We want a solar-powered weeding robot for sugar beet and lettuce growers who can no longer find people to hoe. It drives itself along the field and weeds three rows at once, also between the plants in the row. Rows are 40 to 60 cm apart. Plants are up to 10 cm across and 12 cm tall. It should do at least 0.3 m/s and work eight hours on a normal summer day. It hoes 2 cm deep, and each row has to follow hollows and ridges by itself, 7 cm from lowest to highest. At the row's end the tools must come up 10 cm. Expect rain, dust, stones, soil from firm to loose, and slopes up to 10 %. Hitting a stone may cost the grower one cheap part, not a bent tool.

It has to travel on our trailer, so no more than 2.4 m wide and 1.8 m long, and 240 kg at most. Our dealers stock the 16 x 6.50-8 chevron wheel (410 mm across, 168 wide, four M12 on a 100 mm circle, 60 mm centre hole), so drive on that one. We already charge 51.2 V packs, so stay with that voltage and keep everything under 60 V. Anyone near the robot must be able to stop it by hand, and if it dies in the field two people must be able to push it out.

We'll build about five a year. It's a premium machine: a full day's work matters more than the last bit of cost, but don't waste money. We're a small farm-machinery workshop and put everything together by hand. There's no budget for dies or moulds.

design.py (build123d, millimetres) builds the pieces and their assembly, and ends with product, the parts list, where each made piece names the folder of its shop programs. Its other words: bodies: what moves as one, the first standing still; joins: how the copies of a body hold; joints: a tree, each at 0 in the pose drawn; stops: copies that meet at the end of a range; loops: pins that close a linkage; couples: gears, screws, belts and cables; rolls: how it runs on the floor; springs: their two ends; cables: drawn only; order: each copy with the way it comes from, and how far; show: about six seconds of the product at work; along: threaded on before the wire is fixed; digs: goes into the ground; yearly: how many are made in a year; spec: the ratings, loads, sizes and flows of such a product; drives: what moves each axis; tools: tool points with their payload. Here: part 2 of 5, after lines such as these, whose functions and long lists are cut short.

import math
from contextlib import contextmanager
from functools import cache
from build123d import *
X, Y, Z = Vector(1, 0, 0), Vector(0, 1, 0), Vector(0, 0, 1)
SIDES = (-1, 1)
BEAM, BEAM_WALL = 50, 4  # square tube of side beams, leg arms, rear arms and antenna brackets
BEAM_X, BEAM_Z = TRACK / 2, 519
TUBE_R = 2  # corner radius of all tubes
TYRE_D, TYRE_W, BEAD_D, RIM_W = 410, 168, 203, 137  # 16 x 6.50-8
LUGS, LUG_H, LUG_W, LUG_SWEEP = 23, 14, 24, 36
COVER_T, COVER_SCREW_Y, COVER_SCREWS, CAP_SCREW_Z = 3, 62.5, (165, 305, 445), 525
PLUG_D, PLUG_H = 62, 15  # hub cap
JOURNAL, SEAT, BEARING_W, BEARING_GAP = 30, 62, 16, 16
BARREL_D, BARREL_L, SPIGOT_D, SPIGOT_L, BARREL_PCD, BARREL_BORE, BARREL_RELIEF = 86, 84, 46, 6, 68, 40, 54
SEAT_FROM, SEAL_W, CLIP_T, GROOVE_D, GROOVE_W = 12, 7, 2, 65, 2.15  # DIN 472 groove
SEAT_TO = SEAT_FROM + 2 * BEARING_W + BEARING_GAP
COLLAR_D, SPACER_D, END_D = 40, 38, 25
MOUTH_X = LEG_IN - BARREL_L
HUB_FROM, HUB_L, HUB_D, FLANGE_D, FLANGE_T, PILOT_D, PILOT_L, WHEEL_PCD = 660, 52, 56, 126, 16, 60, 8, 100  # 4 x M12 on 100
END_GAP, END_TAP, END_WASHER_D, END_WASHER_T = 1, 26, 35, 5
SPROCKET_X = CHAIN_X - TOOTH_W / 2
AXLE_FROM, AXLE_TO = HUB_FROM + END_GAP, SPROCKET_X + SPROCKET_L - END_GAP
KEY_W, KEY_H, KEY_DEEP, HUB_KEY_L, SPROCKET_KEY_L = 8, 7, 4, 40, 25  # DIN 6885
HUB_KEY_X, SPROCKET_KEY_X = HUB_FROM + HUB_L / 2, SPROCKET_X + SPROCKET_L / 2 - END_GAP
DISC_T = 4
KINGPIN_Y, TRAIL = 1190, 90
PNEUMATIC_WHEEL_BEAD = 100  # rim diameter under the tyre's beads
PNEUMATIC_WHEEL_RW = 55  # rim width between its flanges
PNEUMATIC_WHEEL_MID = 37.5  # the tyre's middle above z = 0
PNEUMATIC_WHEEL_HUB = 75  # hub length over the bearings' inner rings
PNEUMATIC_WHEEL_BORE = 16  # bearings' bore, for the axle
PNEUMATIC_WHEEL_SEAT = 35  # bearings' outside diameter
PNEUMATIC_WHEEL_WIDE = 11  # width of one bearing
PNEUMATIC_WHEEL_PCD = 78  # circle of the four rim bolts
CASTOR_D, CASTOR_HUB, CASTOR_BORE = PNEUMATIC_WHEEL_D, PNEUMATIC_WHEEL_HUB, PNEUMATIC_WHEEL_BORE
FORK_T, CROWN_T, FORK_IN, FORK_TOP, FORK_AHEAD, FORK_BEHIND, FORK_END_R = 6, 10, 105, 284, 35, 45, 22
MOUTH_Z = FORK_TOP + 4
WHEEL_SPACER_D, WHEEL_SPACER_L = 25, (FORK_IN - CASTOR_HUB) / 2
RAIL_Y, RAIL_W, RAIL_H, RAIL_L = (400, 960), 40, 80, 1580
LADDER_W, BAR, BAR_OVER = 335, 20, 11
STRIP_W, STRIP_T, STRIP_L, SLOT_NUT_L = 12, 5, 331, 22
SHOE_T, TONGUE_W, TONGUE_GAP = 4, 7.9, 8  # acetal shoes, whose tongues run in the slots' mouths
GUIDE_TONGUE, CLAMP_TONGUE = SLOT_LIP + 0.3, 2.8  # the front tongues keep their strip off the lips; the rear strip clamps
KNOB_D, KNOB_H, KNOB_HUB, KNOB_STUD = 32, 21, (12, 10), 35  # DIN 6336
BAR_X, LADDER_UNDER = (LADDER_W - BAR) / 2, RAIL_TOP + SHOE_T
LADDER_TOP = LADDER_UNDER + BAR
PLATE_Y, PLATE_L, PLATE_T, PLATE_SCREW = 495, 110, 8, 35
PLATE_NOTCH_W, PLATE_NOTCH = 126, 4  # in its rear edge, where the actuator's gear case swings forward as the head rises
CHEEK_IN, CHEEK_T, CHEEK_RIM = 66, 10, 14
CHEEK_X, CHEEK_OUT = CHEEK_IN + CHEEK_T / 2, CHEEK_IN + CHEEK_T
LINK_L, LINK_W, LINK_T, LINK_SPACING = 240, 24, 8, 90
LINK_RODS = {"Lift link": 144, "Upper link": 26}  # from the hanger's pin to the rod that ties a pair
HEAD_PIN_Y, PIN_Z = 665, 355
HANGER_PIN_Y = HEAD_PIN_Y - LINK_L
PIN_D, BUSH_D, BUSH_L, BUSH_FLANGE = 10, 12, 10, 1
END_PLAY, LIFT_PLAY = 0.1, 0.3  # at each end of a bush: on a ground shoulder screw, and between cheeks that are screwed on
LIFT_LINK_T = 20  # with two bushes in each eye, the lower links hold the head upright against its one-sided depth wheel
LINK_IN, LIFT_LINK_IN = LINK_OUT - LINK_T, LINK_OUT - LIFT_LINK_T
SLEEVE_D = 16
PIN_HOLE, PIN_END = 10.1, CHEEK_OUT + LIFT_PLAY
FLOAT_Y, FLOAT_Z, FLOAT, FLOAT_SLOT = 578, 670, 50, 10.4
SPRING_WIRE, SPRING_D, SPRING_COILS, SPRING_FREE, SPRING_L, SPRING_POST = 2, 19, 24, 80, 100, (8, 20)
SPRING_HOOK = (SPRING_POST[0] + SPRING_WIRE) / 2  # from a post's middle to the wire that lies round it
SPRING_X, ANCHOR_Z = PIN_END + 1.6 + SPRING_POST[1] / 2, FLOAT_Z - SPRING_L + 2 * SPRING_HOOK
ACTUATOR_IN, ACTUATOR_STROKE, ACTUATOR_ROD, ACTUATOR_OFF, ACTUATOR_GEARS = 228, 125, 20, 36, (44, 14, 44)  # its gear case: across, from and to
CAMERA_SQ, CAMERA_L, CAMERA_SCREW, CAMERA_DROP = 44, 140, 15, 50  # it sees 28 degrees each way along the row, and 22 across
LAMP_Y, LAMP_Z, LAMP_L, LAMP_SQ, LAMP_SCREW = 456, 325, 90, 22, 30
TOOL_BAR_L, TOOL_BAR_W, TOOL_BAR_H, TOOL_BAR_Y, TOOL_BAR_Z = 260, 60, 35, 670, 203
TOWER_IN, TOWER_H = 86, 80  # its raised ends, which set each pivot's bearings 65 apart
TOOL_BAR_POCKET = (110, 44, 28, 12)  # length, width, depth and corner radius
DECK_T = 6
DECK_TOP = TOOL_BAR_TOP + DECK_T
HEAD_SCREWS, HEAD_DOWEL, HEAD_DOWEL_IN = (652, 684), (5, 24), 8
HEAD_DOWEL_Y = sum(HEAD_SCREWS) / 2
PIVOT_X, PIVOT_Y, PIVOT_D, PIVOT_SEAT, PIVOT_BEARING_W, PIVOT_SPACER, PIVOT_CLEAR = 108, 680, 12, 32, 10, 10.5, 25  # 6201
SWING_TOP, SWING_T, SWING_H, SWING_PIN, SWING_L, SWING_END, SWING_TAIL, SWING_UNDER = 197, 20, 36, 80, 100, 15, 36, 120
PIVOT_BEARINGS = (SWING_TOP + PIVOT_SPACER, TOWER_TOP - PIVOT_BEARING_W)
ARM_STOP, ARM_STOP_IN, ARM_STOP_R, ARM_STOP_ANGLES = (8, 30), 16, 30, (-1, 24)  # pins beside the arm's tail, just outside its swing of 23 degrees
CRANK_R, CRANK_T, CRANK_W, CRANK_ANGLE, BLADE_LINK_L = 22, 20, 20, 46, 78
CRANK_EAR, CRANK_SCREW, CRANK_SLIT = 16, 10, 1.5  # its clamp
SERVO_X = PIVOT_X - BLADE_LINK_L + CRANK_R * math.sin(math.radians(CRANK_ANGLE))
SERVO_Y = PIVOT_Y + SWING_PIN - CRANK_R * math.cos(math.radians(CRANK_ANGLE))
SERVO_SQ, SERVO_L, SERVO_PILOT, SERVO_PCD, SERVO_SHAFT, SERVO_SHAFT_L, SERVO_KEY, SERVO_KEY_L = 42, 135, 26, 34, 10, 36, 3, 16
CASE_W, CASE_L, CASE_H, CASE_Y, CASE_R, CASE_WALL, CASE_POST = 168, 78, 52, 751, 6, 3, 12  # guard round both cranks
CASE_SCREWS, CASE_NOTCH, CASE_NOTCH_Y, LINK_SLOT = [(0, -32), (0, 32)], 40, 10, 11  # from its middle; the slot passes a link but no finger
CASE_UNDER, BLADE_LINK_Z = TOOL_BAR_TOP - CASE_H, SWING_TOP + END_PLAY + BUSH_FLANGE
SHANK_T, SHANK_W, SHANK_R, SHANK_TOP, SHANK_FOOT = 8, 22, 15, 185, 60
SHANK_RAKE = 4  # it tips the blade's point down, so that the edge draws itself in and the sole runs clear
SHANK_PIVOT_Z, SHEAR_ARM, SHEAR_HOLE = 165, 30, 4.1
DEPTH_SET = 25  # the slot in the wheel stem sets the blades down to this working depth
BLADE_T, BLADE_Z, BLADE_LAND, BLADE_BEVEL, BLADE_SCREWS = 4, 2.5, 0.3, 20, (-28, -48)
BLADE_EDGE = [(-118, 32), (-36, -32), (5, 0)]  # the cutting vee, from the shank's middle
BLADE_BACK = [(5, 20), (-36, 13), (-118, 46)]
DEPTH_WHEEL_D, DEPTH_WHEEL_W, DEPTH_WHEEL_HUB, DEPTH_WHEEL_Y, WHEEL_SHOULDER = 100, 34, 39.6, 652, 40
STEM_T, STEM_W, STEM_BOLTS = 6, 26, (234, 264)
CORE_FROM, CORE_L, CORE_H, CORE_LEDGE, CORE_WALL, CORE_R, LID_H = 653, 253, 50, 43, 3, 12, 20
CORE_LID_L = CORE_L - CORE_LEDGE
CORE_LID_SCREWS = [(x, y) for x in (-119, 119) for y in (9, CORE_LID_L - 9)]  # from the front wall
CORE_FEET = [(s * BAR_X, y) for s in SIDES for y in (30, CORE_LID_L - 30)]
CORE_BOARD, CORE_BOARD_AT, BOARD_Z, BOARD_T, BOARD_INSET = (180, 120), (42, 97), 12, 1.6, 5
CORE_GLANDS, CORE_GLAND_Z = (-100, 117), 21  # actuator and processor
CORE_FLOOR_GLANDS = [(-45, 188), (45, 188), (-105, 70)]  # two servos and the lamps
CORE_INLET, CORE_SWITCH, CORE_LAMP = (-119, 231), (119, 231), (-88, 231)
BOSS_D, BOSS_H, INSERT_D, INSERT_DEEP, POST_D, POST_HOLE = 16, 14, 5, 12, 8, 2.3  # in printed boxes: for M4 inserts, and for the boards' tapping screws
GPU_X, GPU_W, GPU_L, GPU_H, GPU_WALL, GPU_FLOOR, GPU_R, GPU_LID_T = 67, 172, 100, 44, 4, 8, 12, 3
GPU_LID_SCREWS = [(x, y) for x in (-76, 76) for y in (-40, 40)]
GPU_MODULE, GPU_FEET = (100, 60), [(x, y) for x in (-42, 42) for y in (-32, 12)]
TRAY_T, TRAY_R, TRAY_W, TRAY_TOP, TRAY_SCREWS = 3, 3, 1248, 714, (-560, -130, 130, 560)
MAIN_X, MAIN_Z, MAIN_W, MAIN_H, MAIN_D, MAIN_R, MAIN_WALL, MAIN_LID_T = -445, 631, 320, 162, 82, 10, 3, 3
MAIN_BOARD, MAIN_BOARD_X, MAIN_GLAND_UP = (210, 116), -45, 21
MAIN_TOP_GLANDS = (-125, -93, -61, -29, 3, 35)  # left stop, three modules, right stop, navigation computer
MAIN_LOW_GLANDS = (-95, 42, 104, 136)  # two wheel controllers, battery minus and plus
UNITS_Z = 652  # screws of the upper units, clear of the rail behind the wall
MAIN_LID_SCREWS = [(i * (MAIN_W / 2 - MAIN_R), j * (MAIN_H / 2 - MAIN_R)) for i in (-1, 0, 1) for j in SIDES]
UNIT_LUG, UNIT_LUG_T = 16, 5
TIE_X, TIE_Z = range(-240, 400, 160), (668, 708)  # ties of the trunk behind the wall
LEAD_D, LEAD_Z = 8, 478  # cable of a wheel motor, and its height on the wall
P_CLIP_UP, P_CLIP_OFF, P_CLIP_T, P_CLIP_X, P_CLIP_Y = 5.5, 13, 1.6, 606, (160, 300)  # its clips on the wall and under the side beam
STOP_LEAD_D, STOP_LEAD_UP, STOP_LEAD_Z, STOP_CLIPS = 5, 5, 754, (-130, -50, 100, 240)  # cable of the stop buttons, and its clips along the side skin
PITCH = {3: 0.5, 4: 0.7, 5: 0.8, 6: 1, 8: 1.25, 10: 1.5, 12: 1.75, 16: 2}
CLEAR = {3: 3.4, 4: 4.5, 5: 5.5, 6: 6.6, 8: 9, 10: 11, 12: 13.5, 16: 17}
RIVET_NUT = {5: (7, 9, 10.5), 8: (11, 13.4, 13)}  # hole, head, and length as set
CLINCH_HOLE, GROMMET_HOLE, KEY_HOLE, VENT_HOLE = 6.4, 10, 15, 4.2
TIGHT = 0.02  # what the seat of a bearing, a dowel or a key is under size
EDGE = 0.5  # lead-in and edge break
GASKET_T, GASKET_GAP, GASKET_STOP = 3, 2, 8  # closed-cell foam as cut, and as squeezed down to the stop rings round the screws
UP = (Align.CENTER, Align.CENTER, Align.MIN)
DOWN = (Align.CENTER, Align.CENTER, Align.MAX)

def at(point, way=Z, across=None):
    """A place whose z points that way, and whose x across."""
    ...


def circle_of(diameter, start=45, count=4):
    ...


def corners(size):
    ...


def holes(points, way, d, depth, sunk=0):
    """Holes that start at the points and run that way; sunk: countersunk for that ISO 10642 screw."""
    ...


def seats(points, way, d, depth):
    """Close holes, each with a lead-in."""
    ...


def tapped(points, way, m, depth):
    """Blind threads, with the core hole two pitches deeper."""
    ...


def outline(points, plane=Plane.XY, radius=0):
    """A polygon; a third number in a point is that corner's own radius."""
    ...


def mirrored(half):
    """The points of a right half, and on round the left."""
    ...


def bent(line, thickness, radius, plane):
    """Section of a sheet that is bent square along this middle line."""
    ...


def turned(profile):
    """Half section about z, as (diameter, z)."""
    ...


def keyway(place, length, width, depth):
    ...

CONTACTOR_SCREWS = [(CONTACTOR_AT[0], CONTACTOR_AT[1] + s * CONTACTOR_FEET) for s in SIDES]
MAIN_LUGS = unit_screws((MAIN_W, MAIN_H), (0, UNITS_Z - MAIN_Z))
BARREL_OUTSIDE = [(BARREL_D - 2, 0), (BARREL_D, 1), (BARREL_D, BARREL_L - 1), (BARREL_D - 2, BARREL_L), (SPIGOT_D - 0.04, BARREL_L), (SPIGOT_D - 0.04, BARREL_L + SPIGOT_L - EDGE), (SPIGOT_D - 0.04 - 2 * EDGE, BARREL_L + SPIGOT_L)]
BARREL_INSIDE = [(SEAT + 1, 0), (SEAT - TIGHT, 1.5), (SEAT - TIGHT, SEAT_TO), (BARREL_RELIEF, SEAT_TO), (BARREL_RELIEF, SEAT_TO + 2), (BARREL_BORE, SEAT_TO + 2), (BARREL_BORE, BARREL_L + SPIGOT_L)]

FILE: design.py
def make_bearing_barrel():
    """Its mouth lies on z = 0."""
    with BuildPart() as barrel:
        revolve(turned(BARREL_OUTSIDE + BARREL_INSIDE[::-1]), Axis.Z)
        holes([(0, 0, SEAT_FROM - GROOVE_W)], Z, GROOVE_D, GROOVE_W)
        tapped([(*p, BARREL_L) for p in circle_of(BARREL_PCD)], -Z, 8, 16)
    return barrel.part


def stepped(start, *steps):
    """A shaft's outside from (diameter, end) steps; each step up or down has its lead-in."""
    points, before = [], 0
    for k, (d, end) in enumerate(steps):
        after = steps[k + 1][0] if k + 1 < len(steps) else 0
        points += [(d - 2 * EDGE, start), (d, start + EDGE)] if d > before else [(d, start)]
        points += [(d, end - EDGE), (max(d - 2 * EDGE, after), end)] if d > after else [(d, end)]
        start, before = end, d
    return list(dict.fromkeys(points))


# Shafts have z = 0 at the barrel's mouth; bearing seats are k5, the seats of hub and sprocket h7.
AXLE_OUTSIDE = stepped(AXLE_FROM - MOUTH_X, (JOURNAL - 0.02, HUB_FROM + HUB_L - MOUTH_X), (COLLAR_D, SEAT_FROM), (JOURNAL + 0.01, SEAT_TO), (JOURNAL - 0.1, SPROCKET_X - END_GAP - MOUTH_X), (END_D - 0.02, AXLE_TO - MOUTH_X))
KINGPIN_OUTSIDE = stepped(FORK_TOP - CROWN_T + END_GAP - MOUTH_Z, (END_D, FORK_TOP - MOUTH_Z), (COLLAR_D, SEAT_FROM), (JOURNAL + 0.01, SEAT_TO - END_GAP))


def solid_shaft(outside, m, depth):
    """Tapped in both ends."""
    low, high = outside[0][1], outside[-1][1]
    revolve(turned([(0, low), *outside, (0, high)]), Axis.Z)
    tapped([(0, 0, low)], Z, m, depth)
    tapped([(0, 0, high)], -Z, m, depth)


def make_drive_axle():
    with BuildPart() as axle:
        solid_shaft(AXLE_OUTSIDE, 12, END_TAP)
        keyway(at((JOURNAL / 2, 0, HUB_KEY_X - MOUTH_X), X, Z), HUB_KEY_L, KEY_W, KEY_DEEP)
        keyway(at((END_D / 2, 0, SPROCKET_KEY_X - MOUTH_X), X, Z), SPROCKET_KEY_L, KEY_W, KEY_DEEP)
    return axle.part


def make_kingpin():
    with BuildPart() as pin:
        solid_shaft(KINGPIN_OUTSIDE, 12, END_TAP - 1)
    return pin.part


HUB_OUTSIDE = stepped(0, (PILOT_D - 0.1, PILOT_L), (FLANGE_D, PILOT_L + FLANGE_T), (HUB_D, HUB_L))
HUB_KEY_TOP = JOURNAL / 2 + KEY_H - KEY_DEEP + 0.3


def make_wheel_hub():
    with BuildPart() as hub:
        revolve(turned([(JOURNAL, EDGE), (JOURNAL + 2 * EDGE, 0), *HUB_OUTSIDE, (JOURNAL + 2 * EDGE, HUB_L), (JOURNAL, HUB_L - EDGE)]), Axis.Z)
        Box(HUB_KEY_TOP, KEY_W, HUB_L, align=(Align.MIN, Align.CENTER, Align.MIN), mode=Mode.SUBTRACT)
        holes([(*p, PILOT_L) for p in circle_of(WHEEL_PCD)], Z, 12, FLANGE_T)
    return hub.part


# Outside, bore and length
BEARING_SPACER = (SPACER_D, JOURNAL + 0.2, BEARING_GAP)
BARREL_SPACER = (SEAT - 0.2, BARREL_RELIEF, BEARING_GAP)
SPROCKET_SPACER = (SPACER_D, JOURNAL + 0.2, SPROCKET_X - MOUTH_X - SEAT_TO)
WHEEL_SPACER = (WHEEL_SPACER_D, CASTOR_BORE + 0.5, WHEEL_SPACER_L)
PIVOT_RING = (18, PIVOT_D + 0.2, PIVOT_SPACER)
PIVOT_TUBE = (18, PIVOT_D + 0.2, PIVOT_BEARINGS[1] - PIVOT_BEARINGS[0] - PIVOT_BEARING_W)
ROD_SLEEVE = (SLEEVE_D, PIN_D + 0.2, LIFT_LINK_IN - ACTUATOR_ROD / 2 - BUSH_FLANGE - LIFT_PLAY)
FLOAT_SLEEVE = (SLEEVE_D, PIN_D + 0.2, CHEEK_IN - ACTUATOR_ROD / 2 - BUSH_FLANGE - 2 * LIFT_PLAY)


def spacer(outside, bore, length):
    with BuildPart() as ring:
        revolve(turned([(bore, 0), *stepped(0, (outside, length)), (bore, length)]), Axis.Z)
    return ring.part


def make_bearing_spacer():
    return spacer(*BEARING_SPACER)


def make_barrel_spacer():
    """Between the outer rings, so that the second bearing is pressed home on it and not through its balls."""
    return spacer(*BARREL_SPACER)


def make_sprocket_spacer():
    return spacer(*SPROCKET_SPACER)


def make_wheel_spacer():
    return spacer(*WHEEL_SPACER)


def make_pivot_spacer():
    return spacer(*PIVOT_RING)


def make_pivot_tube():
    return spacer(*PIVOT_TUBE)


def make_rod_sleeve():
    return spacer(*ROD_SLEEVE)


def make_float_sleeve():
    return spacer(*FLOAT_SLEEVE)


ROD_TAP = 15


def tapped_rod(half):
    """Bright bar, h9."""
    with BuildPart() as rod:
        solid_shaft(stepped(-half, (PIN_D, half)), 6, ROD_TAP)
    return rod.part


def make_link_rod():
    """Ties a pair of links together; the actuator works on the lower one."""
    return tapped_rod(LINK_IN)


def make_lift_pin():
    """Passes through both cheeks: the four pivots of a parallelogram, and the actuator's floating top pin."""
    return tapped_rod(PIN_END)


def make_fork_crown():
    """From its top, on the kingpin's axis."""
    with BuildPart() as crown:
        extrude(outline(mirrored([(FORK_IN / 2, -FORK_AHEAD), (FORK_IN / 2, FORK_BEHIND)]), radius=1), amount=-CROWN_T)
        holes([(0, 0, 0)], -Z, END_D + 0.3, CROWN_T)
    return crown.part


def make_fork_cheek():
    """Welded to the crown's edge, with room for a fillet on top."""
    top, square, drop = 3, -CROWN_T - 16, CASTOR_D / 2 - FORK_TOP
    foot = [(TRAIL - FORK_END_R + 6, drop - FORK_END_R, 15), (TRAIL + FORK_END_R + 10, drop - FORK_END_R, 15)]
    with BuildPart() as cheek:
        extrude(outline([(-FORK_AHEAD, top, 2), (-FORK_AHEAD, square, 20), *foot, (FORK_BEHIND, square, 20), (FORK_BEHIND, top, 2)], Plane.YZ), amount=FORK_T / 2, both=True)
        holes([(-FORK_T, TRAIL, drop)], X, CASTOR_BORE + 0.5, 2 * FORK_T)
    return cheek.part


# ================================================================ weeding module: ladder and lift
LADDER_Y, LADDER_L = sum(RAIL_Y) / 2, RAIL_Y[1] - RAIL_Y[0] + 2 * BAR_OVER
PLATE_HOLES = [PLATE_Y + s * PLATE_SCREW for s in SIDES]
CAMERA_SCREWS = [(i * CAMERA_SCREW, j * CAMERA_SCREW) for i in SIDES for j in SIDES]


def make_ladder_bar():
    with BuildPart() as bar:
        Box(BAR, LADDER_L, BAR, align=UP)
        holes([(0, y - LADDER_Y, BAR) for y in RAIL_Y], -Z, CLEAR[6], BAR)
        holes([(0, y - LADDER_Y, BAR) for y in PLATE_HOLES], -Z, 6, BAR)
        holes([(0, CORE_FROM + y - LADDER_Y, BAR) for x, y in CORE_FEET if x > 0], -Z, CLEAR[4], BAR)
    return bar.part


def make_clamp_strip():
    """Slides in a rail's top slot: at the rear two knobs draw it up against the lips, at the front it only keeps the module down."""
    with BuildPart() as strip:
        Box(STRIP_L, STRIP_W, STRIP_T, align=DOWN)
        holes([(s * BAR_X, 0, 0) for s in SIDES], -Z, 6, STRIP_T)
    return strip.part


def shoe(tongue):
    """Lies between a ladder bar and the rail; its screw parts the tongue."""
    with BuildPart() as pad:
        Box(BAR, 2 * BAR_OVER, SHOE_T, align=UP)
        Box(BAR, TONGUE_W, tongue, align=DOWN)
        Box(TONGUE_GAP, TONGUE_W, tongue, align=DOWN, mode=Mode.SUBTRACT)
        holes([(0, 0, 0)], Z, CLEAR[6], SHOE_T)
    return pad.part


def make_guide_shoe():
    return shoe(GUIDE_TONGUE)


def make_clamp_shoe():
    return shoe(CLAMP_TONGUE)


def make_cross_plate():
    """Carries the hanger cheeks and the camera below, and the GPU Core above."""
    with BuildPart() as plate:
        with BuildSketch():
            RectangleRounded(LADDER_W, PLATE_L, 4)
            with Locations((0, PLATE_L / 2)):
                SlotOverall(PLATE_NOTCH_W, 2 * PLATE_NOTCH, mode=Mode.SUBTRACT)
        extrude(amount=PLATE_T)
        holes([(s * x, y - PLATE_Y, PLATE_T) for s in SIDES for x in (BAR_X, CHEEK_X) for y in PLATE_HOLES], -Z, CLEAR[6], PLATE_T, sunk=6)
        holes([(*p, PLATE_T) for p in CAMERA_SCREWS], -Z, CLEAR[5], PLATE_T, sunk=5)
        holes([(GPU_X + x, y, PLATE_T) for x, y in GPU_LID_SCREWS], -Z, CLEAR[4], PLATE_T)
    return plate.part


def make_hanger_cheek():
    """From the lower link's pin; its slot lets the actuator rise against the springs when the head floats."""
    top, front, back = LADDER_TOP - PIN_Z, PLATE_Y - PLATE_L / 2 - HANGER_PIN_Y, PLATE_Y + PLATE_L / 2 + 4 - HANGER_PIN_Y
    slot_y, slot_z, anchor, lamp_y, lamp_z = FLOAT_Y - HANGER_PIN_Y, FLOAT_Z - PIN_Z, ANCHOR_Z - PIN_Z, LAMP_Y - HANGER_PIN_Y, LAMP_Z - PIN_Z
    peak, under, heel, rear, chord = slot_z + FLOAT + CHEEK_RIM, lamp_z - LAMP_SQ / 2, lamp_y + LAMP_L / 2, slot_y + CHEEK_RIM, 2 * CHEEK_RIM
    with BuildPart() as cheek:
        rim = [(-CHEEK_RIM, under), (heel, under), (rear, anchor - CHEEK_RIM, 40), (rear, peak), (slot_y - CHEEK_RIM, peak), (back, top + 12), (back, top, 2), (front, top, 0), (-CHEEK_RIM, LINK_SPACING + 20, 40)]
        extrude(outline(rim, Plane.YZ, radius=10), amount=CHEEK_T / 2, both=True)
        window = [(20, 0), (heel - CHEEK_RIM, 0), (rear - chord - 4, anchor - CHEEK_RIM), (back - 8, top - 32), (front + 20, top - 32), (20, LINK_SPACING + 40)]
        extrude(outline(window, Plane.YZ, radius=12), amount=CHEEK_T, both=True, mode=Mode.SUBTRACT)
        with BuildSketch(Plane.YZ):
            with Locations((slot_y, slot_z + FLOAT / 2)):
                SlotOverall(FLOAT + PIN_D, FLOAT_SLOT, rotation=90)
        extrude(amount=CHEEK_T, both=True, mode=Mode.SUBTRACT)
        seats([(CHEEK_T / 2, 0, z) for z in (0, LINK_SPACING)], -X, PIN_HOLE, CHEEK_T)
        holes([(CHEEK_T / 2, lamp_y + s * LAMP_SCREW, lamp_z) for s in SIDES], -X, 5, CHEEK_T)
        holes([(CHEEK_T / 2, slot_y, anchor)], -X, 6, CHEEK_T)
        tapped([(0, y - HANGER_PIN_Y, top) for y in PLATE_HOLES], -Z, 6, 19)
    return cheek.part


def make_down_spring():
    with BuildPart() as spring:
        add(ring(SPRING_D - 2 * SPRING_WIRE, SPRING_D, SPRING_L))
        holes([(0, SPRING_D / 2, z) for z in (SPRING_HOOK, SPRING_L - SPRING_HOOK)], -Y, SPRING_POST[0], SPRING_D)
    return spring.part


def link(length, thickness=LINK_T, turned_over=False):
    """A flat link along x with a reamed seat for a bush at each end; turned over, the second bush comes from below."""
    with BuildPart() as bar:
        with BuildSketch():
            SlotCenterToCenter(length, LINK_W)
        extrude(amount=thickness)
        seats([(-length / 2, 0, thickness)], -Z, BUSH_D, thickness)
        seats([(length / 2, 0, 0 if turned_over else thickness)], Z if turned_over else -Z, BUSH_D, thickness)
    return bar.part


def tied_link(rod, thickness=LINK_T):
    with BuildPart() as bar:
        add(link(LINK_L, thickness))
        holes([(rod - LINK_L / 2, 0, thickness)], -Z, CLEAR[6], thickness, sunk=6)
    return bar.part


def make_lift_link():
    """Each eye takes a bush from either side; the rod sits in a socket in the inner face."""
    rod = LINK_RODS["Lift link"]
    with BuildPart() as bar:
        add(tied_link(rod, LIFT_LINK_T))
        seats([(end * LINK_L / 2, 0, 0) for end in SIDES], Z, BUSH_D, LIFT_LINK_T)
        seats([(rod - LINK_L / 2, 0, 0)], Z, PIN_HOLE, LINK_IN - LIFT_LINK_IN)
    return bar.part


def make_upper_link():
    return tied_link(LINK_RODS["Upper link"])


def make_blade_link():
    return link(BLADE_LINK_L, turned_over=True)


# ================================================================ tool head
HEAD_HOLES = [(s * CHEEK_X, y) for s in SIDES for y in HEAD_SCREWS]
HEAD_DOWELS = [(s * CHEEK_X, HEAD_DOWEL_Y) for s in SIDES]


def arm_stops(s):
    """Where the pins stand that the tail of that side's arm meets, shut and open."""
    pins = [Vector(side * (SWING_T + ARM_STOP[0]) / 2, -ARM_STOP_R).rotate(Axis.Z, -angle) for side, angle in zip((1, -1), ARM_STOP_ANGLES)]
    return [(s * (PIVOT_X + pin.X), PIVOT_Y + pin.Y) for pin in pins]


def make_tool_bar():
    """Holds the bearings of both swing arms, each against a shoulder of its own; the depth wheel's stem goes on either end."""
    pivots = [(s * PIVOT_X, PIVOT_Y - TOOL_BAR_Y) for s in SIDES]
    pins = [(x, y - TOOL_BAR_Y, 0) for s in SIDES for x, y in arm_stops(s)]
    with BuildPart() as bar:
        Box(TOOL_BAR_L, TOOL_BAR_W, TOWER_H, align=UP)
        with Locations((0, 0, TOOL_BAR_H)):
            Box(2 * TOWER_IN, TOOL_BAR_W, TOWER_H, align=UP, mode=Mode.SUBTRACT)
        with BuildSketch(Plane.XY.offset(TOOL_BAR_H)):
            RectangleRounded(*TOOL_BAR_POCKET[:2], TOOL_BAR_POCKET[3])
        extrude(amount=-TOOL_BAR_POCKET[2], mode=Mode.SUBTRACT)
        holes([(*p, 0) for p in pivots], Z, PIVOT_CLEAR, TOWER_H)
        seats([(*p, TOWER_H) for p in pivots], -Z, PIVOT_SEAT - TIGHT, PIVOT_BEARING_W)
        seats([(*p, 0) for p in pivots], Z, PIVOT_SEAT - TIGHT, PIVOT_BEARINGS[0] + PIVOT_BEARING_W - TOOL_BAR_Z)
        holes([(x, y - TOOL_BAR_Y, 0) for x, y in HEAD_HOLES], Z, CLEAR[6], TOOL_BAR_H)
        holes([(x, y - TOOL_BAR_Y, 0) for x, y in HEAD_DOWELS], Z, HEAD_DOWEL[0] - TIGHT, TOOL_BAR_H)
        seats(pins, Z, ARM_STOP[0] - TIGHT, ARM_STOP_IN + 1)
        holes(pins, Z, ARM_STOP[0] - 0.3, ARM_STOP_IN + 3)
        for s in SIDES:
            tapped([(s * TOOL_BAR_L / 2, DEPTH_WHEEL_Y - TOOL_BAR_Y, z - TOOL_BAR_Z) for z in STEM_BOLTS], X * -s, 6, 15)
    return bar.part


def make_servo_deck():
    """Carries the servos; it lies between the tool bar's raised ends."""
    servos = [(s * SERVO_X, SERVO_Y - TOOL_BAR_Y) for s in SIDES]
    with BuildPart() as deck:
        extrude(outline(mirrored([(CASE_W / 2, -TOOL_BAR_W / 2), (CASE_W / 2, CASE_Y + CASE_L / 2 - TOOL_BAR_Y)]), radius=CASE_R), amount=DECK_T)
        holes([(x, y - TOOL_BAR_Y, 0) for x, y in HEAD_HOLES], Z, CLEAR[6], DECK_T)
        holes([(x, y - TOOL_BAR_Y, 0) for x, y in HEAD_DOWELS], Z, HEAD_DOWEL[0] + 0.2, DECK_T)
        holes([(x, CASE_Y + y - TOOL_BAR_Y, 0) for x, y in CASE_SCREWS], Z, CLEAR[4], DECK_T)
        holes([(*p, 0) for p in servos], Z, SERVO_PILOT + 0.3, DECK_T)
        holes([(x + u, y + v, 0) for x, y in servos for u, v in circle_of(SERVO_PCD)], Z, 4.3, DECK_T)
    return deck.part


def make_head_cheek():
    """From the lower link's pin."""
    under, front, back, top = DECK_TOP - PIN_Z, HEAD_SCREWS[0] - 10 - HEAD_PIN_Y, HEAD_SCREWS[1] + 12 - HEAD_PIN_Y, LINK_SPACING + CHEEK_RIM
    with BuildPart() as cheek:
        extrude(outline([(front, under, 0), (back, under, 0), (back, 0, 40), (CHEEK_RIM, top), (-CHEEK_RIM, top), (-CHEEK_RIM, 0, 40), (front, under + 40, 40)], Plane.YZ, radius=10), amount=CHEEK_T / 2, both=True)
        seats([(CHEEK_T / 2, 0, z) for z in (0, LINK_SPACING)], -X, PIN_HOLE, CHEEK_T)
        tapped([(0, y - HEAD_PIN_Y, under) for y in HEAD_SCREWS], Z, 6, 17)
        seats([(0, HEAD_DOWEL_Y - HEAD_PIN_Y, under)], Z, HEAD_DOWEL[0] + 0.1, HEAD_DOWEL_IN + 2)
    return cheek.part


SWING_LUG = SWING_UNDER - SWING_TOP
SWING_RIM = [(-SWING_TAIL, 0, 2), (SWING_L + SWING_END, 0, 4), (SWING_L + SWING_END, SWING_LUG, 4), (SWING_L - SWING_END, SWING_LUG, 4), (SWING_L - SWING_END, -SWING_H - 14, 12), (SWING_L - SWING_END - 24, -SWING_H, 12),
             (-SWING_END, -SWING_H, 4), (-SWING_TAIL, -SWING_END, 4)]
SHANK_UP = Z.rotate(Axis.X, SHANK_RAKE)


def make_swing_arm():
    """Trails from its pivot, at the origin, to the lug that carries the shank; its tail, in front, lies between the stop pins."""
    shank = Vector(SWING_T / 2, SWING_L, SHANK_PIVOT_Z - SWING_TOP)
    with BuildPart() as arm:
        extrude(outline(SWING_RIM, Plane.YZ), amount=SWING_T / 2, both=True)
        seats([(0, 0, 0)], -Z, PIVOT_D, SWING_H)
        tapped([(0, SWING_PIN, 0)], -Z, 8, 16)
        holes([shank], -X, 8, SWING_T)
        holes([shank - SHANK_UP * SHEAR_ARM], -X, SHEAR_HOLE, SWING_T)
    return arm.part


CRANK_KEY_TOP = SERVO_SHAFT / 2 + 1.4


def crank_outline():
    half = CRANK_W / 2
    return outline([(-CRANK_EAR, -half, 2), (CRANK_R + half, -half), (CRANK_R + half, half), (-CRANK_EAR, half, 2)], radius=half - 2)


def make_crank():
    """Its pin and keyway lie toward +x; the screw across its slit clamps it on the shaft. From the middle of its bore."""
    screw_at = (-CRANK_SCREW, CRANK_W / 2, 0)
    with BuildPart() as crank:
        extrude(crank_outline(), amount=CRANK_T / 2, both=True)
        holes([(0, 0, CRANK_T / 2)], -Z, SERVO_SHAFT, CRANK_T)
        Box(CRANK_KEY_TOP, SERVO_KEY, CRANK_T, align=(Align.MIN, Align.CENTER, Align.CENTER), mode=Mode.SUBTRACT)
        Box(CRANK_EAR, CRANK_SLIT, CRANK_T, align=(Align.MAX, Align.CENTER, Align.CENTER), mode=Mode.SUBTRACT)
        holes([(CRANK_R, 0, CRANK_T / 2)], -Z, 8, CRANK_T)
        holes([screw_at], -Y, CLEAR[4], CRANK_W / 2)
        holes([screw_at], -Y, 4, CRANK_W)
    return crank.part


CASE_ENDS = [(s * (CASE_W - CASE_WALL) / 2, CASE_NOTCH_Y) for s in SIDES]
SLOT_UNDER = BLADE_LINK_Z + (LINK_T - LINK_SLOT) / 2 - CASE_UNDER


def make_crank_case():
    """Keeps fingers and leaves off the cranks; a link leaves by the notch in each end. From its lower edge."""
    with BuildPart() as case:
        with BuildSketch():
            RectangleRounded(CASE_W, CASE_L, CASE_R)
            RectangleRounded(CASE_W - 2 * CASE_WALL, CASE_L - 2 * CASE_WALL, CASE_R - CASE_WALL, mode=Mode.SUBTRACT)
            with Locations(*CASE_SCREWS):
                Circle(CASE_POST / 2)
        extrude(amount=CASE_H)
        with Locations(*CASE_ENDS):
            Box(CASE_WALL, CASE_NOTCH, SLOT_UNDER + LINK_SLOT, align=UP, mode=Mode.SUBTRACT)
        for z, way in ((0, Z), (CASE_H, -Z)):
            holes([(*p, z) for p in CASE_SCREWS], way, INSERT_D, INSERT_DEEP)
    return case.part


def make_crank_case_floor():
    """Its tongues shut the notches up to the links."""
    with BuildPart() as floor:
        with BuildSketch():
            RectangleRounded(CASE_W, CASE_L, CASE_R)
        extrude(amount=-CASE_WALL)
        with Locations(*CASE_ENDS):
            Box(CASE_WALL, CASE_NOTCH - 1, SLOT_UNDER, align=UP)
        holes([(*p, 0) for p in CASE_SCREWS], -Z, CLEAR[4], CASE_WALL)
        holes([(s * x, 0, 0) for s in SIDES for x in (20, 45, 70)], -Z, 8, CASE_WALL)  # soil and water fall out
    return floor.part


def make_shank():
    """From the underside of its foot, which points to -x."""
    foot = BLADE_Z + BLADE_T
    with BuildPart() as shank:
        extrude(bent([(SHANK_T / 2 - SHANK_FOOT, SHANK_T / 2), (0, SHANK_T / 2), (0, SHANK_TOP - foot)], SHANK_T, SHANK_R, Plane.XZ), amount=SHANK_W / 2, both=True)
        holes([(SHANK_T / 2, 0, SHANK_PIVOT_Z - foot)], -X, PIN_HOLE, SHANK_T)
        holes([(SHANK_T / 2, 0, SHANK_PIVOT_Z - SHEAR_ARM - foot)], -X, SHEAR_HOLE, SHANK_T)
        holes([(x, 0, 0) for x in BLADE_SCREWS], Z, 5, SHANK_T)
    return shank.part


def blade_blank():
    with BuildPart() as blank:
        extrude(outline(BLADE_EDGE + BLADE_BACK), amount=BLADE_T)
        holes([(x, 0, 0) for x in BLADE_SCREWS], Z, CLEAR[5], BLADE_T, sunk=5)
    return blank.part


def make_right_blade():
    """A flat vee with both leading edges ground from above."""
    with BuildPart() as blade:
        add(blade_blank())
        for a, b in zip(BLADE_EDGE, BLADE_EDGE[1:]):
            edge = Axis((*a, BLADE_LAND), Vector(b) - Vector(a))
            split(bisect_by=Plane(edge.position, z_dir=Z.rotate(Axis((0, 0, 0), edge.direction), BLADE_BEVEL)), keep=Keep.BOTTOM)
    return blade.part


def make_left_blade():
    with BuildPart() as blade:
        add(mirror(make_right_blade(), about=Plane.YZ, mode=Mode.PRIVATE))
    return blade.part


def make_wheel_stem():
    """From the depth wheel's axle."""
    low, high = (z - DEPTH_WHEEL_D / 2 for z in (STEM_BOLTS[0] - DEPTH_SET, STEM_BOLTS[1]))
    with BuildPart() as stem:
        with BuildSketch(Plane.YZ):
            with Locations((0, high / 2)):
                SlotCenterToCenter(high, STEM_W, rotation=90)
            with Locations((0, (low + high) / 2)):
                SlotCenterToCenter(high - low, CLEAR[6], rotation=90, mode=Mode.SUBTRACT)
        extrude(amount=STEM_T)
        holes([(STEM_T, 0, 0)], -X, 10.2, STEM_T)
    return stem.part


# ================================================================ boxes and boards
CORE_BOARD_HOLES = corners(CORE_BOARD) + [(x, s * (CORE_BOARD[1] / 2 - BOARD_INSET)) for x in (-30, 25) for s in SIDES] + [(BOARD_INSET - CORE_BOARD[0] / 2, 0)]
MAIN_BOARD_HOLES = corners(MAIN_BOARD) + [(x, s * (MAIN_BOARD[1] / 2 - BOARD_INSET)) for x in (-32, 32) for s in SIDES] + [(76, -10)]
CORE_BOARD_SCREWS = [(CORE_BOARD_AT[0] + x, CORE_BOARD_AT[1] + y) for x, y in CORE_BOARD_HOLES]
MAIN_BOARD_SCREWS = [(MAIN_BOARD_X + x, y) for x, y in MAIN_BOARD_HOLES]
ROCKER_HOLE, GASKET_W, GLAND_HOLE = (12.9, 19.2), 9, {12: 12.4, 16: 16.4}


def insert_bosses(points, way):
    """They begin at the points and run that way; their holes are blind, so that no water follows a screw in."""
    with Locations(*[at(p, way) for p in points]):
        Cylinder(BOSS_D / 2, BOSS_H, align=UP)
    holes(points, way, INSERT_D, INSERT_DEEP)


def board_posts(points):
    with Locations(*points):
        Cylinder(POST_D / 2, BOARD_Z, align=UP)
    holes([(*p, BOARD_Z) for p in points], -Z, POST_HOLE, BOARD_Z - 2)


def make_power_core_box():
    """From the middle of its lower front edge; the ledge at the rear takes inlet, lamp and switch."""
    ledge = CORE_H - CORE_WALL
    with BuildPart() as box:
        with BuildSketch():
            RectangleRounded(LADDER_W, CORE_L, CORE_R, align=(Align.CENTER, Align.MIN))
        extrude(amount=CORE_H)
        with BuildSketch(Plane.XY.offset(CORE_WALL)):
            with Locations((0, CORE_L / 2)):
                RectangleRounded(LADDER_W - 2 * CORE_WALL, CORE_L - 2 * CORE_WALL, CORE_R - CORE_WALL)
        extrude(amount=ledge - CORE_WALL, mode=Mode.SUBTRACT)
        with BuildSketch(Plane.XY.offset(ledge)):
            with Locations((0, CORE_LID_L / 2)):
                RectangleRounded(LADDER_W - 2 * CORE_WALL, CORE_LID_L - 2 * CORE_WALL, CORE_R - CORE_WALL)
        extrude(amount=CORE_WALL, mode=Mode.SUBTRACT)
        with Locations((0, CORE_LID_L - CORE_WALL / 2, CORE_H)):
            Box(LADDER_W, CORE_WALL, BOSS_H, align=DOWN)  # bears the gasket along the ledge
        insert_bosses([(*p, CORE_H) for p in CORE_LID_SCREWS], -Z)
        insert_bosses([(*p, 0) for p in CORE_FEET], Z)
        board_posts(CORE_BOARD_SCREWS)
        holes([(x, 0, CORE_GLAND_Z) for x in CORE_GLANDS], Y, GLAND_HOLE[12], CORE_WALL)
        holes([(*p, 0) for p in CORE_FLOOR_GLANDS], Z, GLAND_HOLE[12], CORE_WALL)
        holes([(*CORE_INLET, ledge)], Z, GLAND_HOLE[16], CORE_WALL)
        holes([(*CORE_LAMP, ledge)], Z, GLAND_HOLE[12], CORE_WALL)
        with Locations((*CORE_SWITCH, ledge)):
            Box(*ROCKER_HOLE, CORE_WALL, align=UP, mode=Mode.SUBTRACT)
    return box.part


def lid_form(inset):
    with BuildPart() as form:
        with BuildSketch():
            with Locations((0, CORE_LID_L / 2)):
                RectangleRounded(LADDER_W - 2 * inset, CORE_LID_L - 2 * inset, CORE_R - inset)
        extrude(amount=LID_H - inset)
        extrude(outline(mirrored([(LADDER_W / 2 - inset + 0.5, -2, 0), (LADDER_W / 2 - inset + 0.5, LID_H - inset, LID_H - inset + 1)]), Plane.XZ), amount=-CORE_LID_L, mode=Mode.INTERSECT)
    return form.part


LID_SEAT = 6  # under the screws' heads


def make_power_core_lid():
    with BuildPart() as lid:
        add(lid_form(0))
        add(lid_form(CORE_WALL), mode=Mode.SUBTRACT)
        with Locations(*CORE_LID_SCREWS):
            Cylinder(BOSS_D / 2, LID_H, align=UP)
        holes([(*p, 0) for p in CORE_LID_SCREWS], Z, CLEAR[4], LID_H)
        holes([(*p, LID_H) for p in CORE_LID_SCREWS], -Z, 8, LID_H - LID_SEAT)
    return lid.part


GPU_BOSS, GPU_SOCKET_Z = 17, 22
GPU_SOCKETS = [(Vector(CORE_GLANDS[1] - GPU_X, GPU_L / 2, GPU_SOCKET_Z), Y), (Vector(-GPU_W / 2, 0, GPU_SOCKET_Z), -X)]  # supply with CAN, and camera


def gpu_room(z):
    w, d = GPU_W / 2 - GPU_WALL, GPU_L / 2 - GPU_WALL
    x, y = GPU_W / 2 - GPU_BOSS, GPU_L / 2 - GPU_BOSS
    half = [(x, -d), (x, -y), (w, -y), (w, y), (x, y), (x, d)]
    return outline(mirrored(half), Plane.XY.offset(z), radius=6)

def make_gpu_core_box():
    """Solid aluminium: it is the processor's heat sink. All its threads are blind."""
    with BuildPart() as box:
        with BuildSketch():
            RectangleRounded(GPU_W, GPU_L, GPU_R)
        extrude(amount=GPU_H)
        extrude(gpu_room(GPU_FLOOR), amount=GPU_H, mode=Mode.SUBTRACT)
        tapped([(*p, GPU_H) for p in GPU_LID_SCREWS], -Z, 4, 9)
        tapped([(*p, 0) for p in GPU_LID_SCREWS], Z, 4, 10)
        tapped([(*p, GPU_FLOOR) for p in GPU_FEET], -Z, 3, 5)
        for point, way in GPU_SOCKETS:
            holes([point], -way, GLAND_HOLE[12], GPU_WALL)
    return box.part


def flat_lid(width, length, radius, thickness, screws):
    with BuildPart() as lid:
        with BuildSketch():
            RectangleRounded(width, length, radius)
        extrude(amount=thickness)
        holes([(*p, 0) for p in screws], Z, CLEAR[4], thickness)
    return lid.part


def make_gpu_core_lid():
    return flat_lid(GPU_W, GPU_L, GPU_R, GPU_LID_T, GPU_LID_SCREWS)


def make_main_box():
    """Its back lies on z = 0; y is up in the robot. It hangs by two lugs outside the gasket."""
    with BuildPart() as box:
        with BuildSketch():
            RectangleRounded(MAIN_W, MAIN_H, MAIN_R)
        extrude(amount=MAIN_D)
        with Locations((0, UNITS_Z - MAIN_Z)):
            Box(MAIN_W + 2 * UNIT_LUG, 40, UNIT_LUG_T, align=UP)
        with BuildSketch(Plane.XY.offset(MAIN_WALL)):
            RectangleRounded(MAIN_W - 2 * MAIN_WALL, MAIN_H - 2 * MAIN_WALL, MAIN_R - MAIN_WALL)
        extrude(amount=MAIN_D, mode=Mode.SUBTRACT)
        insert_bosses([(*p, MAIN_D) for p in MAIN_LID_SCREWS], -Z)
        insert_bosses([(*p, BOSS_H) for p in CONTACTOR_SCREWS], -Z)
        board_posts(MAIN_BOARD_SCREWS)
        holes([(*p, 0) for p in MAIN_LUGS], Z, CLEAR[5], UNIT_LUG_T)
        holes([(x, MAIN_H / 2, MAIN_GLAND_UP) for x in MAIN_TOP_GLANDS], -Y, GLAND_HOLE[16], MAIN_WALL)
        holes([(x, -MAIN_H / 2, MAIN_GLAND_UP) for x in MAIN_LOW_GLANDS], Y, GLAND_HOLE[16], MAIN_WALL)
    return box.part


def make_main_box_lid():
    return flat_lid(MAIN_W, MAIN_H, MAIN_R, MAIN_LID_T, MAIN_LID_SCREWS)


def frame_gasket(width, length, radius, middle, screws):
    """It goes round each screw's stop ring."""
    with BuildPart() as gasket:
        with BuildSketch():
            with Locations(middle):
                RectangleRounded(width, length, radius)
                RectangleRounded(width - 2 * GASKET_W, length - 2 * GASKET_W, 4, mode=Mode.SUBTRACT)
            with Locations(*screws):
                Circle(BOSS_D / 2)
                Circle(GASKET_STOP / 2, mode=Mode.SUBTRACT)
        extrude(amount=GASKET_T)
    return gasket.part


def make_power_core_gasket():
    return frame_gasket(LADDER_W, CORE_LID_L, CORE_R, (0, CORE_LID_L / 2), CORE_LID_SCREWS)


def make_main_box_gasket():
    return frame_gasket(MAIN_W, MAIN_H, MAIN_R, (0, 0), MAIN_LID_SCREWS)


def make_gpu_core_gasket():
    with BuildPart() as gasket:
        with BuildSketch():
            RectangleRounded(GPU_W, GPU_L, GPU_R)
        extrude(amount=GASKET_T)
        extrude(gpu_room(0), amount=GASKET_T, mode=Mode.SUBTRACT)
        holes([(*p, 0) for p in GPU_LID_SCREWS], Z, GASKET_STOP, GASKET_T)
    return gasket.part


def bare_board(size, screws):
    with BuildPart() as board:
        Box(*size, BOARD_T, align=UP)
        holes([(*p, 0) for p in screws], Z, 3.2, BOARD_T)
    return board.part


def make_core_board():
    return bare_board(CORE_BOARD, CORE_BOARD_HOLES)


def make_main_board():
    return bare_board(MAIN_BOARD, MAIN_BOARD_HOLES)


# ================================================================ standard parts
def socket(across, top, depth):
    with BuildSketch(Plane.XY.offset(top)) as hexagon:
        RegularPolygon(across / 2, 6, major_radius=False)
    extrude(hexagon.sketch, amount=-depth, mode=Mode.SUBTRACT)


def screw(d, length, head, key=0):
    """A shank below z = 0 under a head given as (diameter, z)."""
    tip = min(0.12 * d, 0.6)
    with BuildPart() as part:
        revolve(turned([(0, -length), (d - 2 * tip, -length), (d, tip - length), *head, (0, head[-1][1])]), Axis.Z)
        if key:
            socket(key, head[-1][1], 0.4 * d)
    return part.part


def cap_screw(d, length):
    across, key = {3: (5.5, 2.5), 4: (7, 3), 5: (8.5, 4), 6: (10, 5), 8: (13, 6), 10: (16, 8), 12: (18, 10), 16: (24, 14)}[round(d)]
    return screw(d, length, [(d, 0), (across, 0), (across, 0.9 * d), (0.9 * across, d)], key)


def button_screw(d, length):
    across, key = {4: (7.6, 2.5), 5: (9.5, 3), 6: (10.5, 4), 8: (14, 5)}[d]
    return screw(d, length, [(d, 0), (across, 0), (across, 0.08 * d), (0.88 * across, 0.26 * d), (0.5 * across, 0.55 * d)], key)


def countersunk_screw(d, length):
    return screw(d, length, [(d, -0.62 * d), (2.24 * d, 0)], {5: 3, 6: 4, 8: 5}[d])


def tapping_screw():
    return screw(2.9, 9.5, [(2.9, 0), (5.5, 0), (5.5, 1.3), (3.6, 2.4)])


def set_screw(d, length):
    return screw(d, length, [(d, 0)], d / 2)


def shoulder_screw(d, length, m, thread, head, head_h):
    """ISO 7379; the shoulder's end lies on z = 0."""
    top, neck = length + 2 * END_PLAY * (d == PIN_D), 2.2 * PITCH[m]
    return screw(m, thread, [(m, -neck), (0.78 * m, -neck), (0.78 * m, 0), (d - 0.02, 0), (d - 0.02, top), (head, top), (head, top + head_h - 0.6), (head - 1.2, top + head_h)], d / 2)


def hexagon(across, height, bore=0):
    with BuildPart() as part:
        with BuildSketch():
            RegularPolygon(across / 2, 6, major_radius=False)
        extrude(amount=height)
        if bore:
            holes([(0, 0, 0)], Z, bore, height)
    return part.part


SPANNER = {4: 7, 5: 8, 6: 10, 8: 13, 10: 16, 12: 18, 16: 24}


def hex_bolt(d, length):
    with BuildPart() as bolt:
        add(hexagon(SPANNER[d], {4: 2.8, 6: 4, 12: 7.5, 16: 10}[d]))
        add(screw(d, length, [(d, 0)]))
    return bolt.part


def lock_nut(d):
    body, top = {4: (3.2, 5), 8: (6.8, 9.2), 10: (8.4, 11.4), 16: (14.8, 19.6)}[d]
    with BuildPart() as nut:
        add(hexagon(SPANNER[d], body))
        Cylinder(0.44 * SPANNER[d], top, align=UP)
        holes([(0, 0, 0)], Z, d, top)
    return nut.part


def dowel(d, length):
    """Tolerance m6, with a lead at each end; it hangs from z = 0."""
    with BuildPart() as pin:
        revolve(turned([(0, -length), *stepped(-length, (d + 0.01, 0)), (0, 0)]), Axis.Z)
    return pin.part


def standoff():
    """Its stud points down from z = 0."""
    with BuildPart() as post:
        add(hexagon(SPANNER[5], CAMERA_DROP))
        add(screw(5, 8, [(5, 0)]))
        holes([(0, 0, CAMERA_DROP)], -Z, 5, 12)
    return post.part


def star_knob():
    with BuildPart() as knob:
        with BuildSketch(Plane.XY.offset(KNOB_HUB[1])) as star:
            Circle(KNOB_D / 2)
            with PolarLocations(0.56 * KNOB_D, 7):
                Circle(0.15 * KNOB_D, mode=Mode.SUBTRACT)
            fillet(star.vertices(), 2)
        extrude(amount=KNOB_H - KNOB_HUB[1])
        add(screw(6, KNOB_STUD, [(6, 0), (KNOB_HUB[0], 0), KNOB_HUB]))
    return knob.part


def thumb_screw():
    """DIN 464; its knurl is drawn plain."""
    return screw(5, 12, [(5, 0), (10, 0), (10, 7.5), (20, 7.5), (20, 11), (19, 11.5)])


def sleeve(bore, outside):
    """A turned part with a plain bore; its outside as (diameter, z)."""
    with BuildPart() as part:
        revolve(turned([(bore, outside[0][1]), *outside, (bore, outside[-1][1])]), Axis.Z)
    return part.part


def ring(bore, outside, height):
    return sleeve(bore, [(outside, 0), (outside, height)])


def bearing_outer(bore, outside, width):
    """With balls and seals, which lie back from the faces."""
    land = 0.87 * outside
    with BuildPart() as part:
        revolve(turned([(bore + 0.6, 0.3), (land, 0.3), (land, 0), (outside, 0), (outside, width), (land, width), (land, width - 0.3), (bore + 0.6, width - 0.3)]), Axis.Z)
    return part.part


def bore_circlip():
    with BuildPart() as clip:
        with BuildSketch():
            Circle(GROOVE_D / 2)
            with Locations((0, -1)):
                Circle(GROOVE_D / 2 - 4.5, mode=Mode.SUBTRACT)
            with Locations((0, -GROOVE_D / 2)):
                Rectangle(8, 16, mode=Mode.SUBTRACT)
        extrude(amount=CLIP_T)
    return clip.part


def shaft_seal():
    with BuildPart() as seal:
        revolve(turned([(COLLAR_D, 0), (SEAT, 0), (SEAT, SEAL_W), (SEAT - 5, SEAL_W), (SEAT - 5, 2.5), (COLLAR_D + 6, 2.5), (COLLAR_D + 6, 6), (COLLAR_D, 5), (COLLAR_D + 2, 2)]), Axis.Z)
    return seal.part


def parallel_key(width, height, length):
    with BuildPart() as key:
        with BuildSketch():
            SlotOverall(length, width)
        extrude(amount=height)
    return key.part


def slot_nut():
    """Its shoulders lie on z = 0; the slot runs along x."""
    with BuildPart() as nut:
        extrude(outline(mirrored([(4.35, -6.4), (6.75, -4), (6.75, 0), (3.9, 0), (3.9, 1.2)]), Plane.YZ), amount=SLOT_NUT_L / 2, both=True)
        holes([(0, 0, -6.4)], Z, 8, 7.6)
    return nut.part


def gland(m):
    across, top = {12: (15, 22), 16: (19, 25)}[m]
    with BuildPart() as part:
        add(hexagon(across, 3.5))
        add(sleeve(m / 2 + 1, [(m, -8), (m, 5.5), (1.12 * across, 5.5), (1.12 * across, top - 5), (0.8 * across, top)]))
        holes([(0, 0, -8)], Z, m / 2 + 1, top + 8)
    return part.part


def tube_plug(width, height, wall):
    """Its ribs, which bend over in the tube, are drawn as a plain skirt."""
    with BuildPart() as plug:
        with BuildSketch():
            RectangleRounded(width, height, TUBE_R)
        extrude(amount=3)
        Box(width - 2 * wall + 0.08, height - 2 * wall + 0.08, 4.5, align=DOWN)
        Box(width - 2 * wall - 4, height - 2 * wall - 4, 4.5, align=DOWN, mode=Mode.SUBTRACT)
    return plug.part


def rivet_nut(m):
    """Its head lies flush on z = 0; the bulge that setting raises behind the wall is left out."""
    hole, head, length = RIVET_NUT[m]
    return sleeve(m, [(hole, -length), (hole, (hole - head) / 2), (head, 0)])


def grommet():
    """Its groove begins at z = 0 and goes down through a wall of 3 to 4."""
    return sleeve(5.2, [(GROMMET_HOLE - 1, -BEAM_WALL - 2), (GROMMET_HOLE + 1.4, -BEAM_WALL), (GROMMET_HOLE, -BEAM_WALL), (GROMMET_HOLE, 0), (14, 0), (14, 2)])


def p_clip():
    """From its screw; the cable runs along x, on the side of -y."""
    with BuildPart() as clip:
        with BuildSketch(Plane.YZ):
            with Locations((-P_CLIP_OFF, 0)):
                Rectangle(P_CLIP_OFF + 6, P_CLIP_T, align=Align.MIN)
            with Locations((-P_CLIP_OFF, P_CLIP_UP)):
                Circle(P_CLIP_UP - 0.1)
                Circle(LEAD_D / 2, mode=Mode.SUBTRACT)
        extrude(amount=6, both=True)
        holes([(0, 0, 0)], Z, CLEAR[5], P_CLIP_T)
    return clip.part


def stick_on_clip():
    """Its pad lies on z = 0; the cable runs along x, and is pushed in through the gap."""
    with BuildPart() as clip:
        with BuildSketch(Plane.YZ):
            Rectangle(18, 2, align=(Align.CENTER, Align.MIN))
            with Locations((0, STOP_LEAD_UP)):
                Circle(STOP_LEAD_D / 2 + 1.5)
                Circle(STOP_LEAD_D / 2, mode=Mode.SUBTRACT)
                Rectangle(STOP_LEAD_D - 1.5, STOP_LEAD_D, align=(Align.CENTER, Align.MIN), mode=Mode.SUBTRACT)
        extrude(amount=9, both=True)
    return clip.part


def cable_tie():
    """As drawn tight through two holes of the wall, whose face is y = 0."""
    band, span, room = 1.2, TIE_Z[1] - TIE_Z[0] - 1.2, TRAY_T + 9
    with BuildPart() as tie:
        with BuildSketch(Plane.YZ):
            with Locations((room / 2, 0)):
                RectangleRounded(room + 2 * band, span + 2 * band, 2)
                RectangleRounded(room, span, 0.8, mode=Mode.SUBTRACT)
        extrude(amount=2.3, both=True)
        with Locations((0, room, 0)):
            Box(8, 5.5, 8, align=(Align.CENTER, Align.MIN, Align.CENTER))
    return tie.part


def hub_cap():
    """Its bead snaps behind the leg cover, and is squeezed in the deeper hole of the castor plate."""
    hole, bead = SPIGOT_D + 0.8, -COVER_T - 1
    with BuildPart() as cap:
        revolve(turned([(0, PLUG_H), (PLUG_D - 8, PLUG_H, 6), (PLUG_D, 0), (hole, 0), (hole, -COVER_T), (hole + 1, bead), (hole - 1, bead - 1.5), (hole - 4, bead - 1.5), (hole - 4, PLUG_H - 3), (0, PLUG_H - 3)]), Axis.Z)
    return cap.part


# ================================================================ bought units
TYRE_CROWN = TYRE_D / 2 - LUG_H


def tyre_section(crown, width, bead, foot):
    """Half section of a tyre about z: crown radius, width, bead radius and half the width at the beads."""
    shoulder = crown - 0.05 * width
    with BuildSketch(Plane.XZ) as section:
        with BuildLine():
            ThreePointArc((shoulder, -0.44 * width), (crown, 0), (shoulder, 0.44 * width))
            for s in SIDES:
                ThreePointArc((shoulder, s * 0.44 * width), ((shoulder + bead) / 2 + 8, s * width / 2), (bead + 14, s * foot))
                Line((bead + 14, s * foot), (bead, s * foot))
            Line((bead, -foot), (bead, foot))
        make_face()
    return section.sketch


def drive_tyre():
    """About z, with two staggered rows of chevron lugs."""
    half, sweep = 0.47 * TYRE_W, math.tan(math.radians(LUG_SWEEP))
    with BuildPart() as tread:
        revolve(tyre_section(TYRE_D / 2, TYRE_W + 4, TYRE_CROWN - 45, RIM_W / 2 + 12), Axis.Z)
    with BuildPart() as tyre:
        revolve(tyre_section(TYRE_CROWN, TYRE_W, BEAD_D / 2, RIM_W / 2), Axis.Z)
        revolve(tyre_section(TYRE_CROWN - 8, TYRE_W - 14, BEAD_D / 2, RIM_W / 2 - 9), Axis.Z, mode=Mode.SUBTRACT)
        for s in SIDES:
            bar = [(-8 * sweep - LUG_W / 2, -8 * s), (half * sweep - LUG_W / 2, half * s), (half * sweep + LUG_W / 2, half * s), (-8 * sweep + LUG_W / 2, -8 * s)]
            block = extrude(outline([(half * sweep / 2 - y, z) for y, z in bar], Plane.YZ.offset(TYRE_CROWN - 40)), amount=60, mode=Mode.PRIVATE)
            lug = (block & tread.part) - revolve(tyre_section(TYRE_CROWN - 4, TYRE_W - 6, BEAD_D / 2, RIM_W / 2 - 4), Axis.Z, mode=Mode.PRIVATE)
            with PolarLocations(0, LUGS, 8 + 90 * (s + 1) / LUGS):
                add(lug)
    return tyre.part


def steel_rim(bead, width, well, flange):
    """Half section of a drop-centre rim about z, 2.5 thick."""
    half = width / 2
    face = [(flange, half), (bead, half), (bead, half - 14), (well, half - 22)]
    back = [(well - 5, half - 20), (bead - 5, half - 12), (bead - 5, half + 2.5), (flange, half + 2.5)]
    return turned(face + [(d, -z) for d, z in face[::-1]] + [(d, -z) for d, z in back[::-1]] + back)


def drive_rim():
    disc = HUB_FROM + PILOT_L - DISC_T - BEAM_X
    with BuildPart() as rim:
        revolve(steel_rim(BEAD_D, RIM_W, BEAD_D - 24, BEAD_D + 26), Axis.Z)
        with Locations((0, 0, disc)):
            Cylinder(BEAD_D / 2 - 13, DISC_T, align=UP)
        with Locations(at((BEAD_D / 2 - 2, 0, 11 - RIM_W / 2), (-1, 0, -1), Y)):
            Cylinder(4, 28, align=UP)  # valve
        revolve(turned([(BEAD_D, -RIM_W / 2), (BEAD_D + 40, -RIM_W / 2), (BEAD_D + 40, 0), (BEAD_D, 0)]), Axis.Z, mode=Mode.SUBTRACT)
        holes([(0, 0, disc)], Z, PILOT_D + 0.1, DISC_T)
        holes([(*p, disc) for p in circle_of(WHEEL_PCD)], Z, 13, DISC_T)
    return rim.part


def make_pneumatic_wheel_rim():
    with BuildPart() as rim:
        with Locations((0, 0, PNEUMATIC_WHEEL_MID)):
            Cylinder(PNEUMATIC_WHEEL_BEAD / 2, PNEUMATIC_WHEEL_RW + 5)
        with Locations((0, 0, PNEUMATIC_WHEEL_MID + PNEUMATIC_WHEEL_RW / 2 + 1.25), (0, 0, PNEUMATIC_WHEEL_MID - PNEUMATIC_WHEEL_RW / 2 - 1.25)):
            Cylinder(PNEUMATIC_WHEEL_BEAD / 2 + 11, 2.5)  # flanges
        with Locations((0, 0, PNEUMATIC_WHEEL_MID)):
            Cylinder(PNEUMATIC_WHEEL_BEAD / 2 - 2.5, PNEUMATIC_WHEEL_RW + 5, mode=Mode.SUBTRACT)
            Cylinder(PNEUMATIC_WHEEL_BEAD / 2 - 2, 4)  # the two halves meet here
            Cylinder(PNEUMATIC_WHEEL_SEAT / 2 + 2.5, PNEUMATIC_WHEEL_HUB - 2)
            with PolarLocations(PNEUMATIC_WHEEL_PCD / 2, 4, 45):
                Cylinder(4, 24)  # M8 bolts and nuts
            Cylinder(PNEUMATIC_WHEEL_SEAT / 2 - 2, PNEUMATIC_WHEEL_HUB, mode=Mode.SUBTRACT)
        with BuildSketch(Plane.XY.offset(PNEUMATIC_WHEEL_MID - 8)):
            with PolarLocations(PNEUMATIC_WHEEL_PCD / 2, 4, 45):
                RegularPolygon(7.5, 6)
        extrude(amount=16)
        with Locations((0, 0, 1 + PNEUMATIC_WHEEL_WIDE / 2), (0, 0, PNEUMATIC_WHEEL_HUB - 1 - PNEUMATIC_WHEEL_WIDE / 2)):
            Cylinder(PNEUMATIC_WHEEL_SEAT / 2, PNEUMATIC_WHEEL_WIDE, mode=Mode.SUBTRACT)  # bearing seats
        with Locations(Location((PNEUMATIC_WHEEL_BEAD / 2, 0, PNEUMATIC_WHEEL_MID + 9), (0, 90, 0))):
            Cylinder(4.5, 12, mode=Mode.SUBTRACT)  # valve hole
    return rim.part


def make_pneumatic_wheel_bearings():
    with BuildPart() as bearings:
        with Locations((0, 0, PNEUMATIC_WHEEL_HUB / 2)):
            Cylinder(PNEUMATIC_WHEEL_BORE / 2 + 2.5, PNEUMATIC_WHEEL_HUB)  # inner rings and the spacer tube between them
        with Locations((0, 0, 1 + PNEUMATIC_WHEEL_WIDE / 2), (0, 0, PNEUMATIC_WHEEL_HUB - 1 - PNEUMATIC_WHEEL_WIDE / 2)):
            Cylinder(PNEUMATIC_WHEEL_SEAT / 2, PNEUMATIC_WHEEL_WIDE)
        with Locations((0, 0, PNEUMATIC_WHEEL_HUB / 2)):
            Cylinder(PNEUMATIC_WHEEL_BORE / 2, PNEUMATIC_WHEEL_HUB, mode=Mode.SUBTRACT)
    return bearings.part
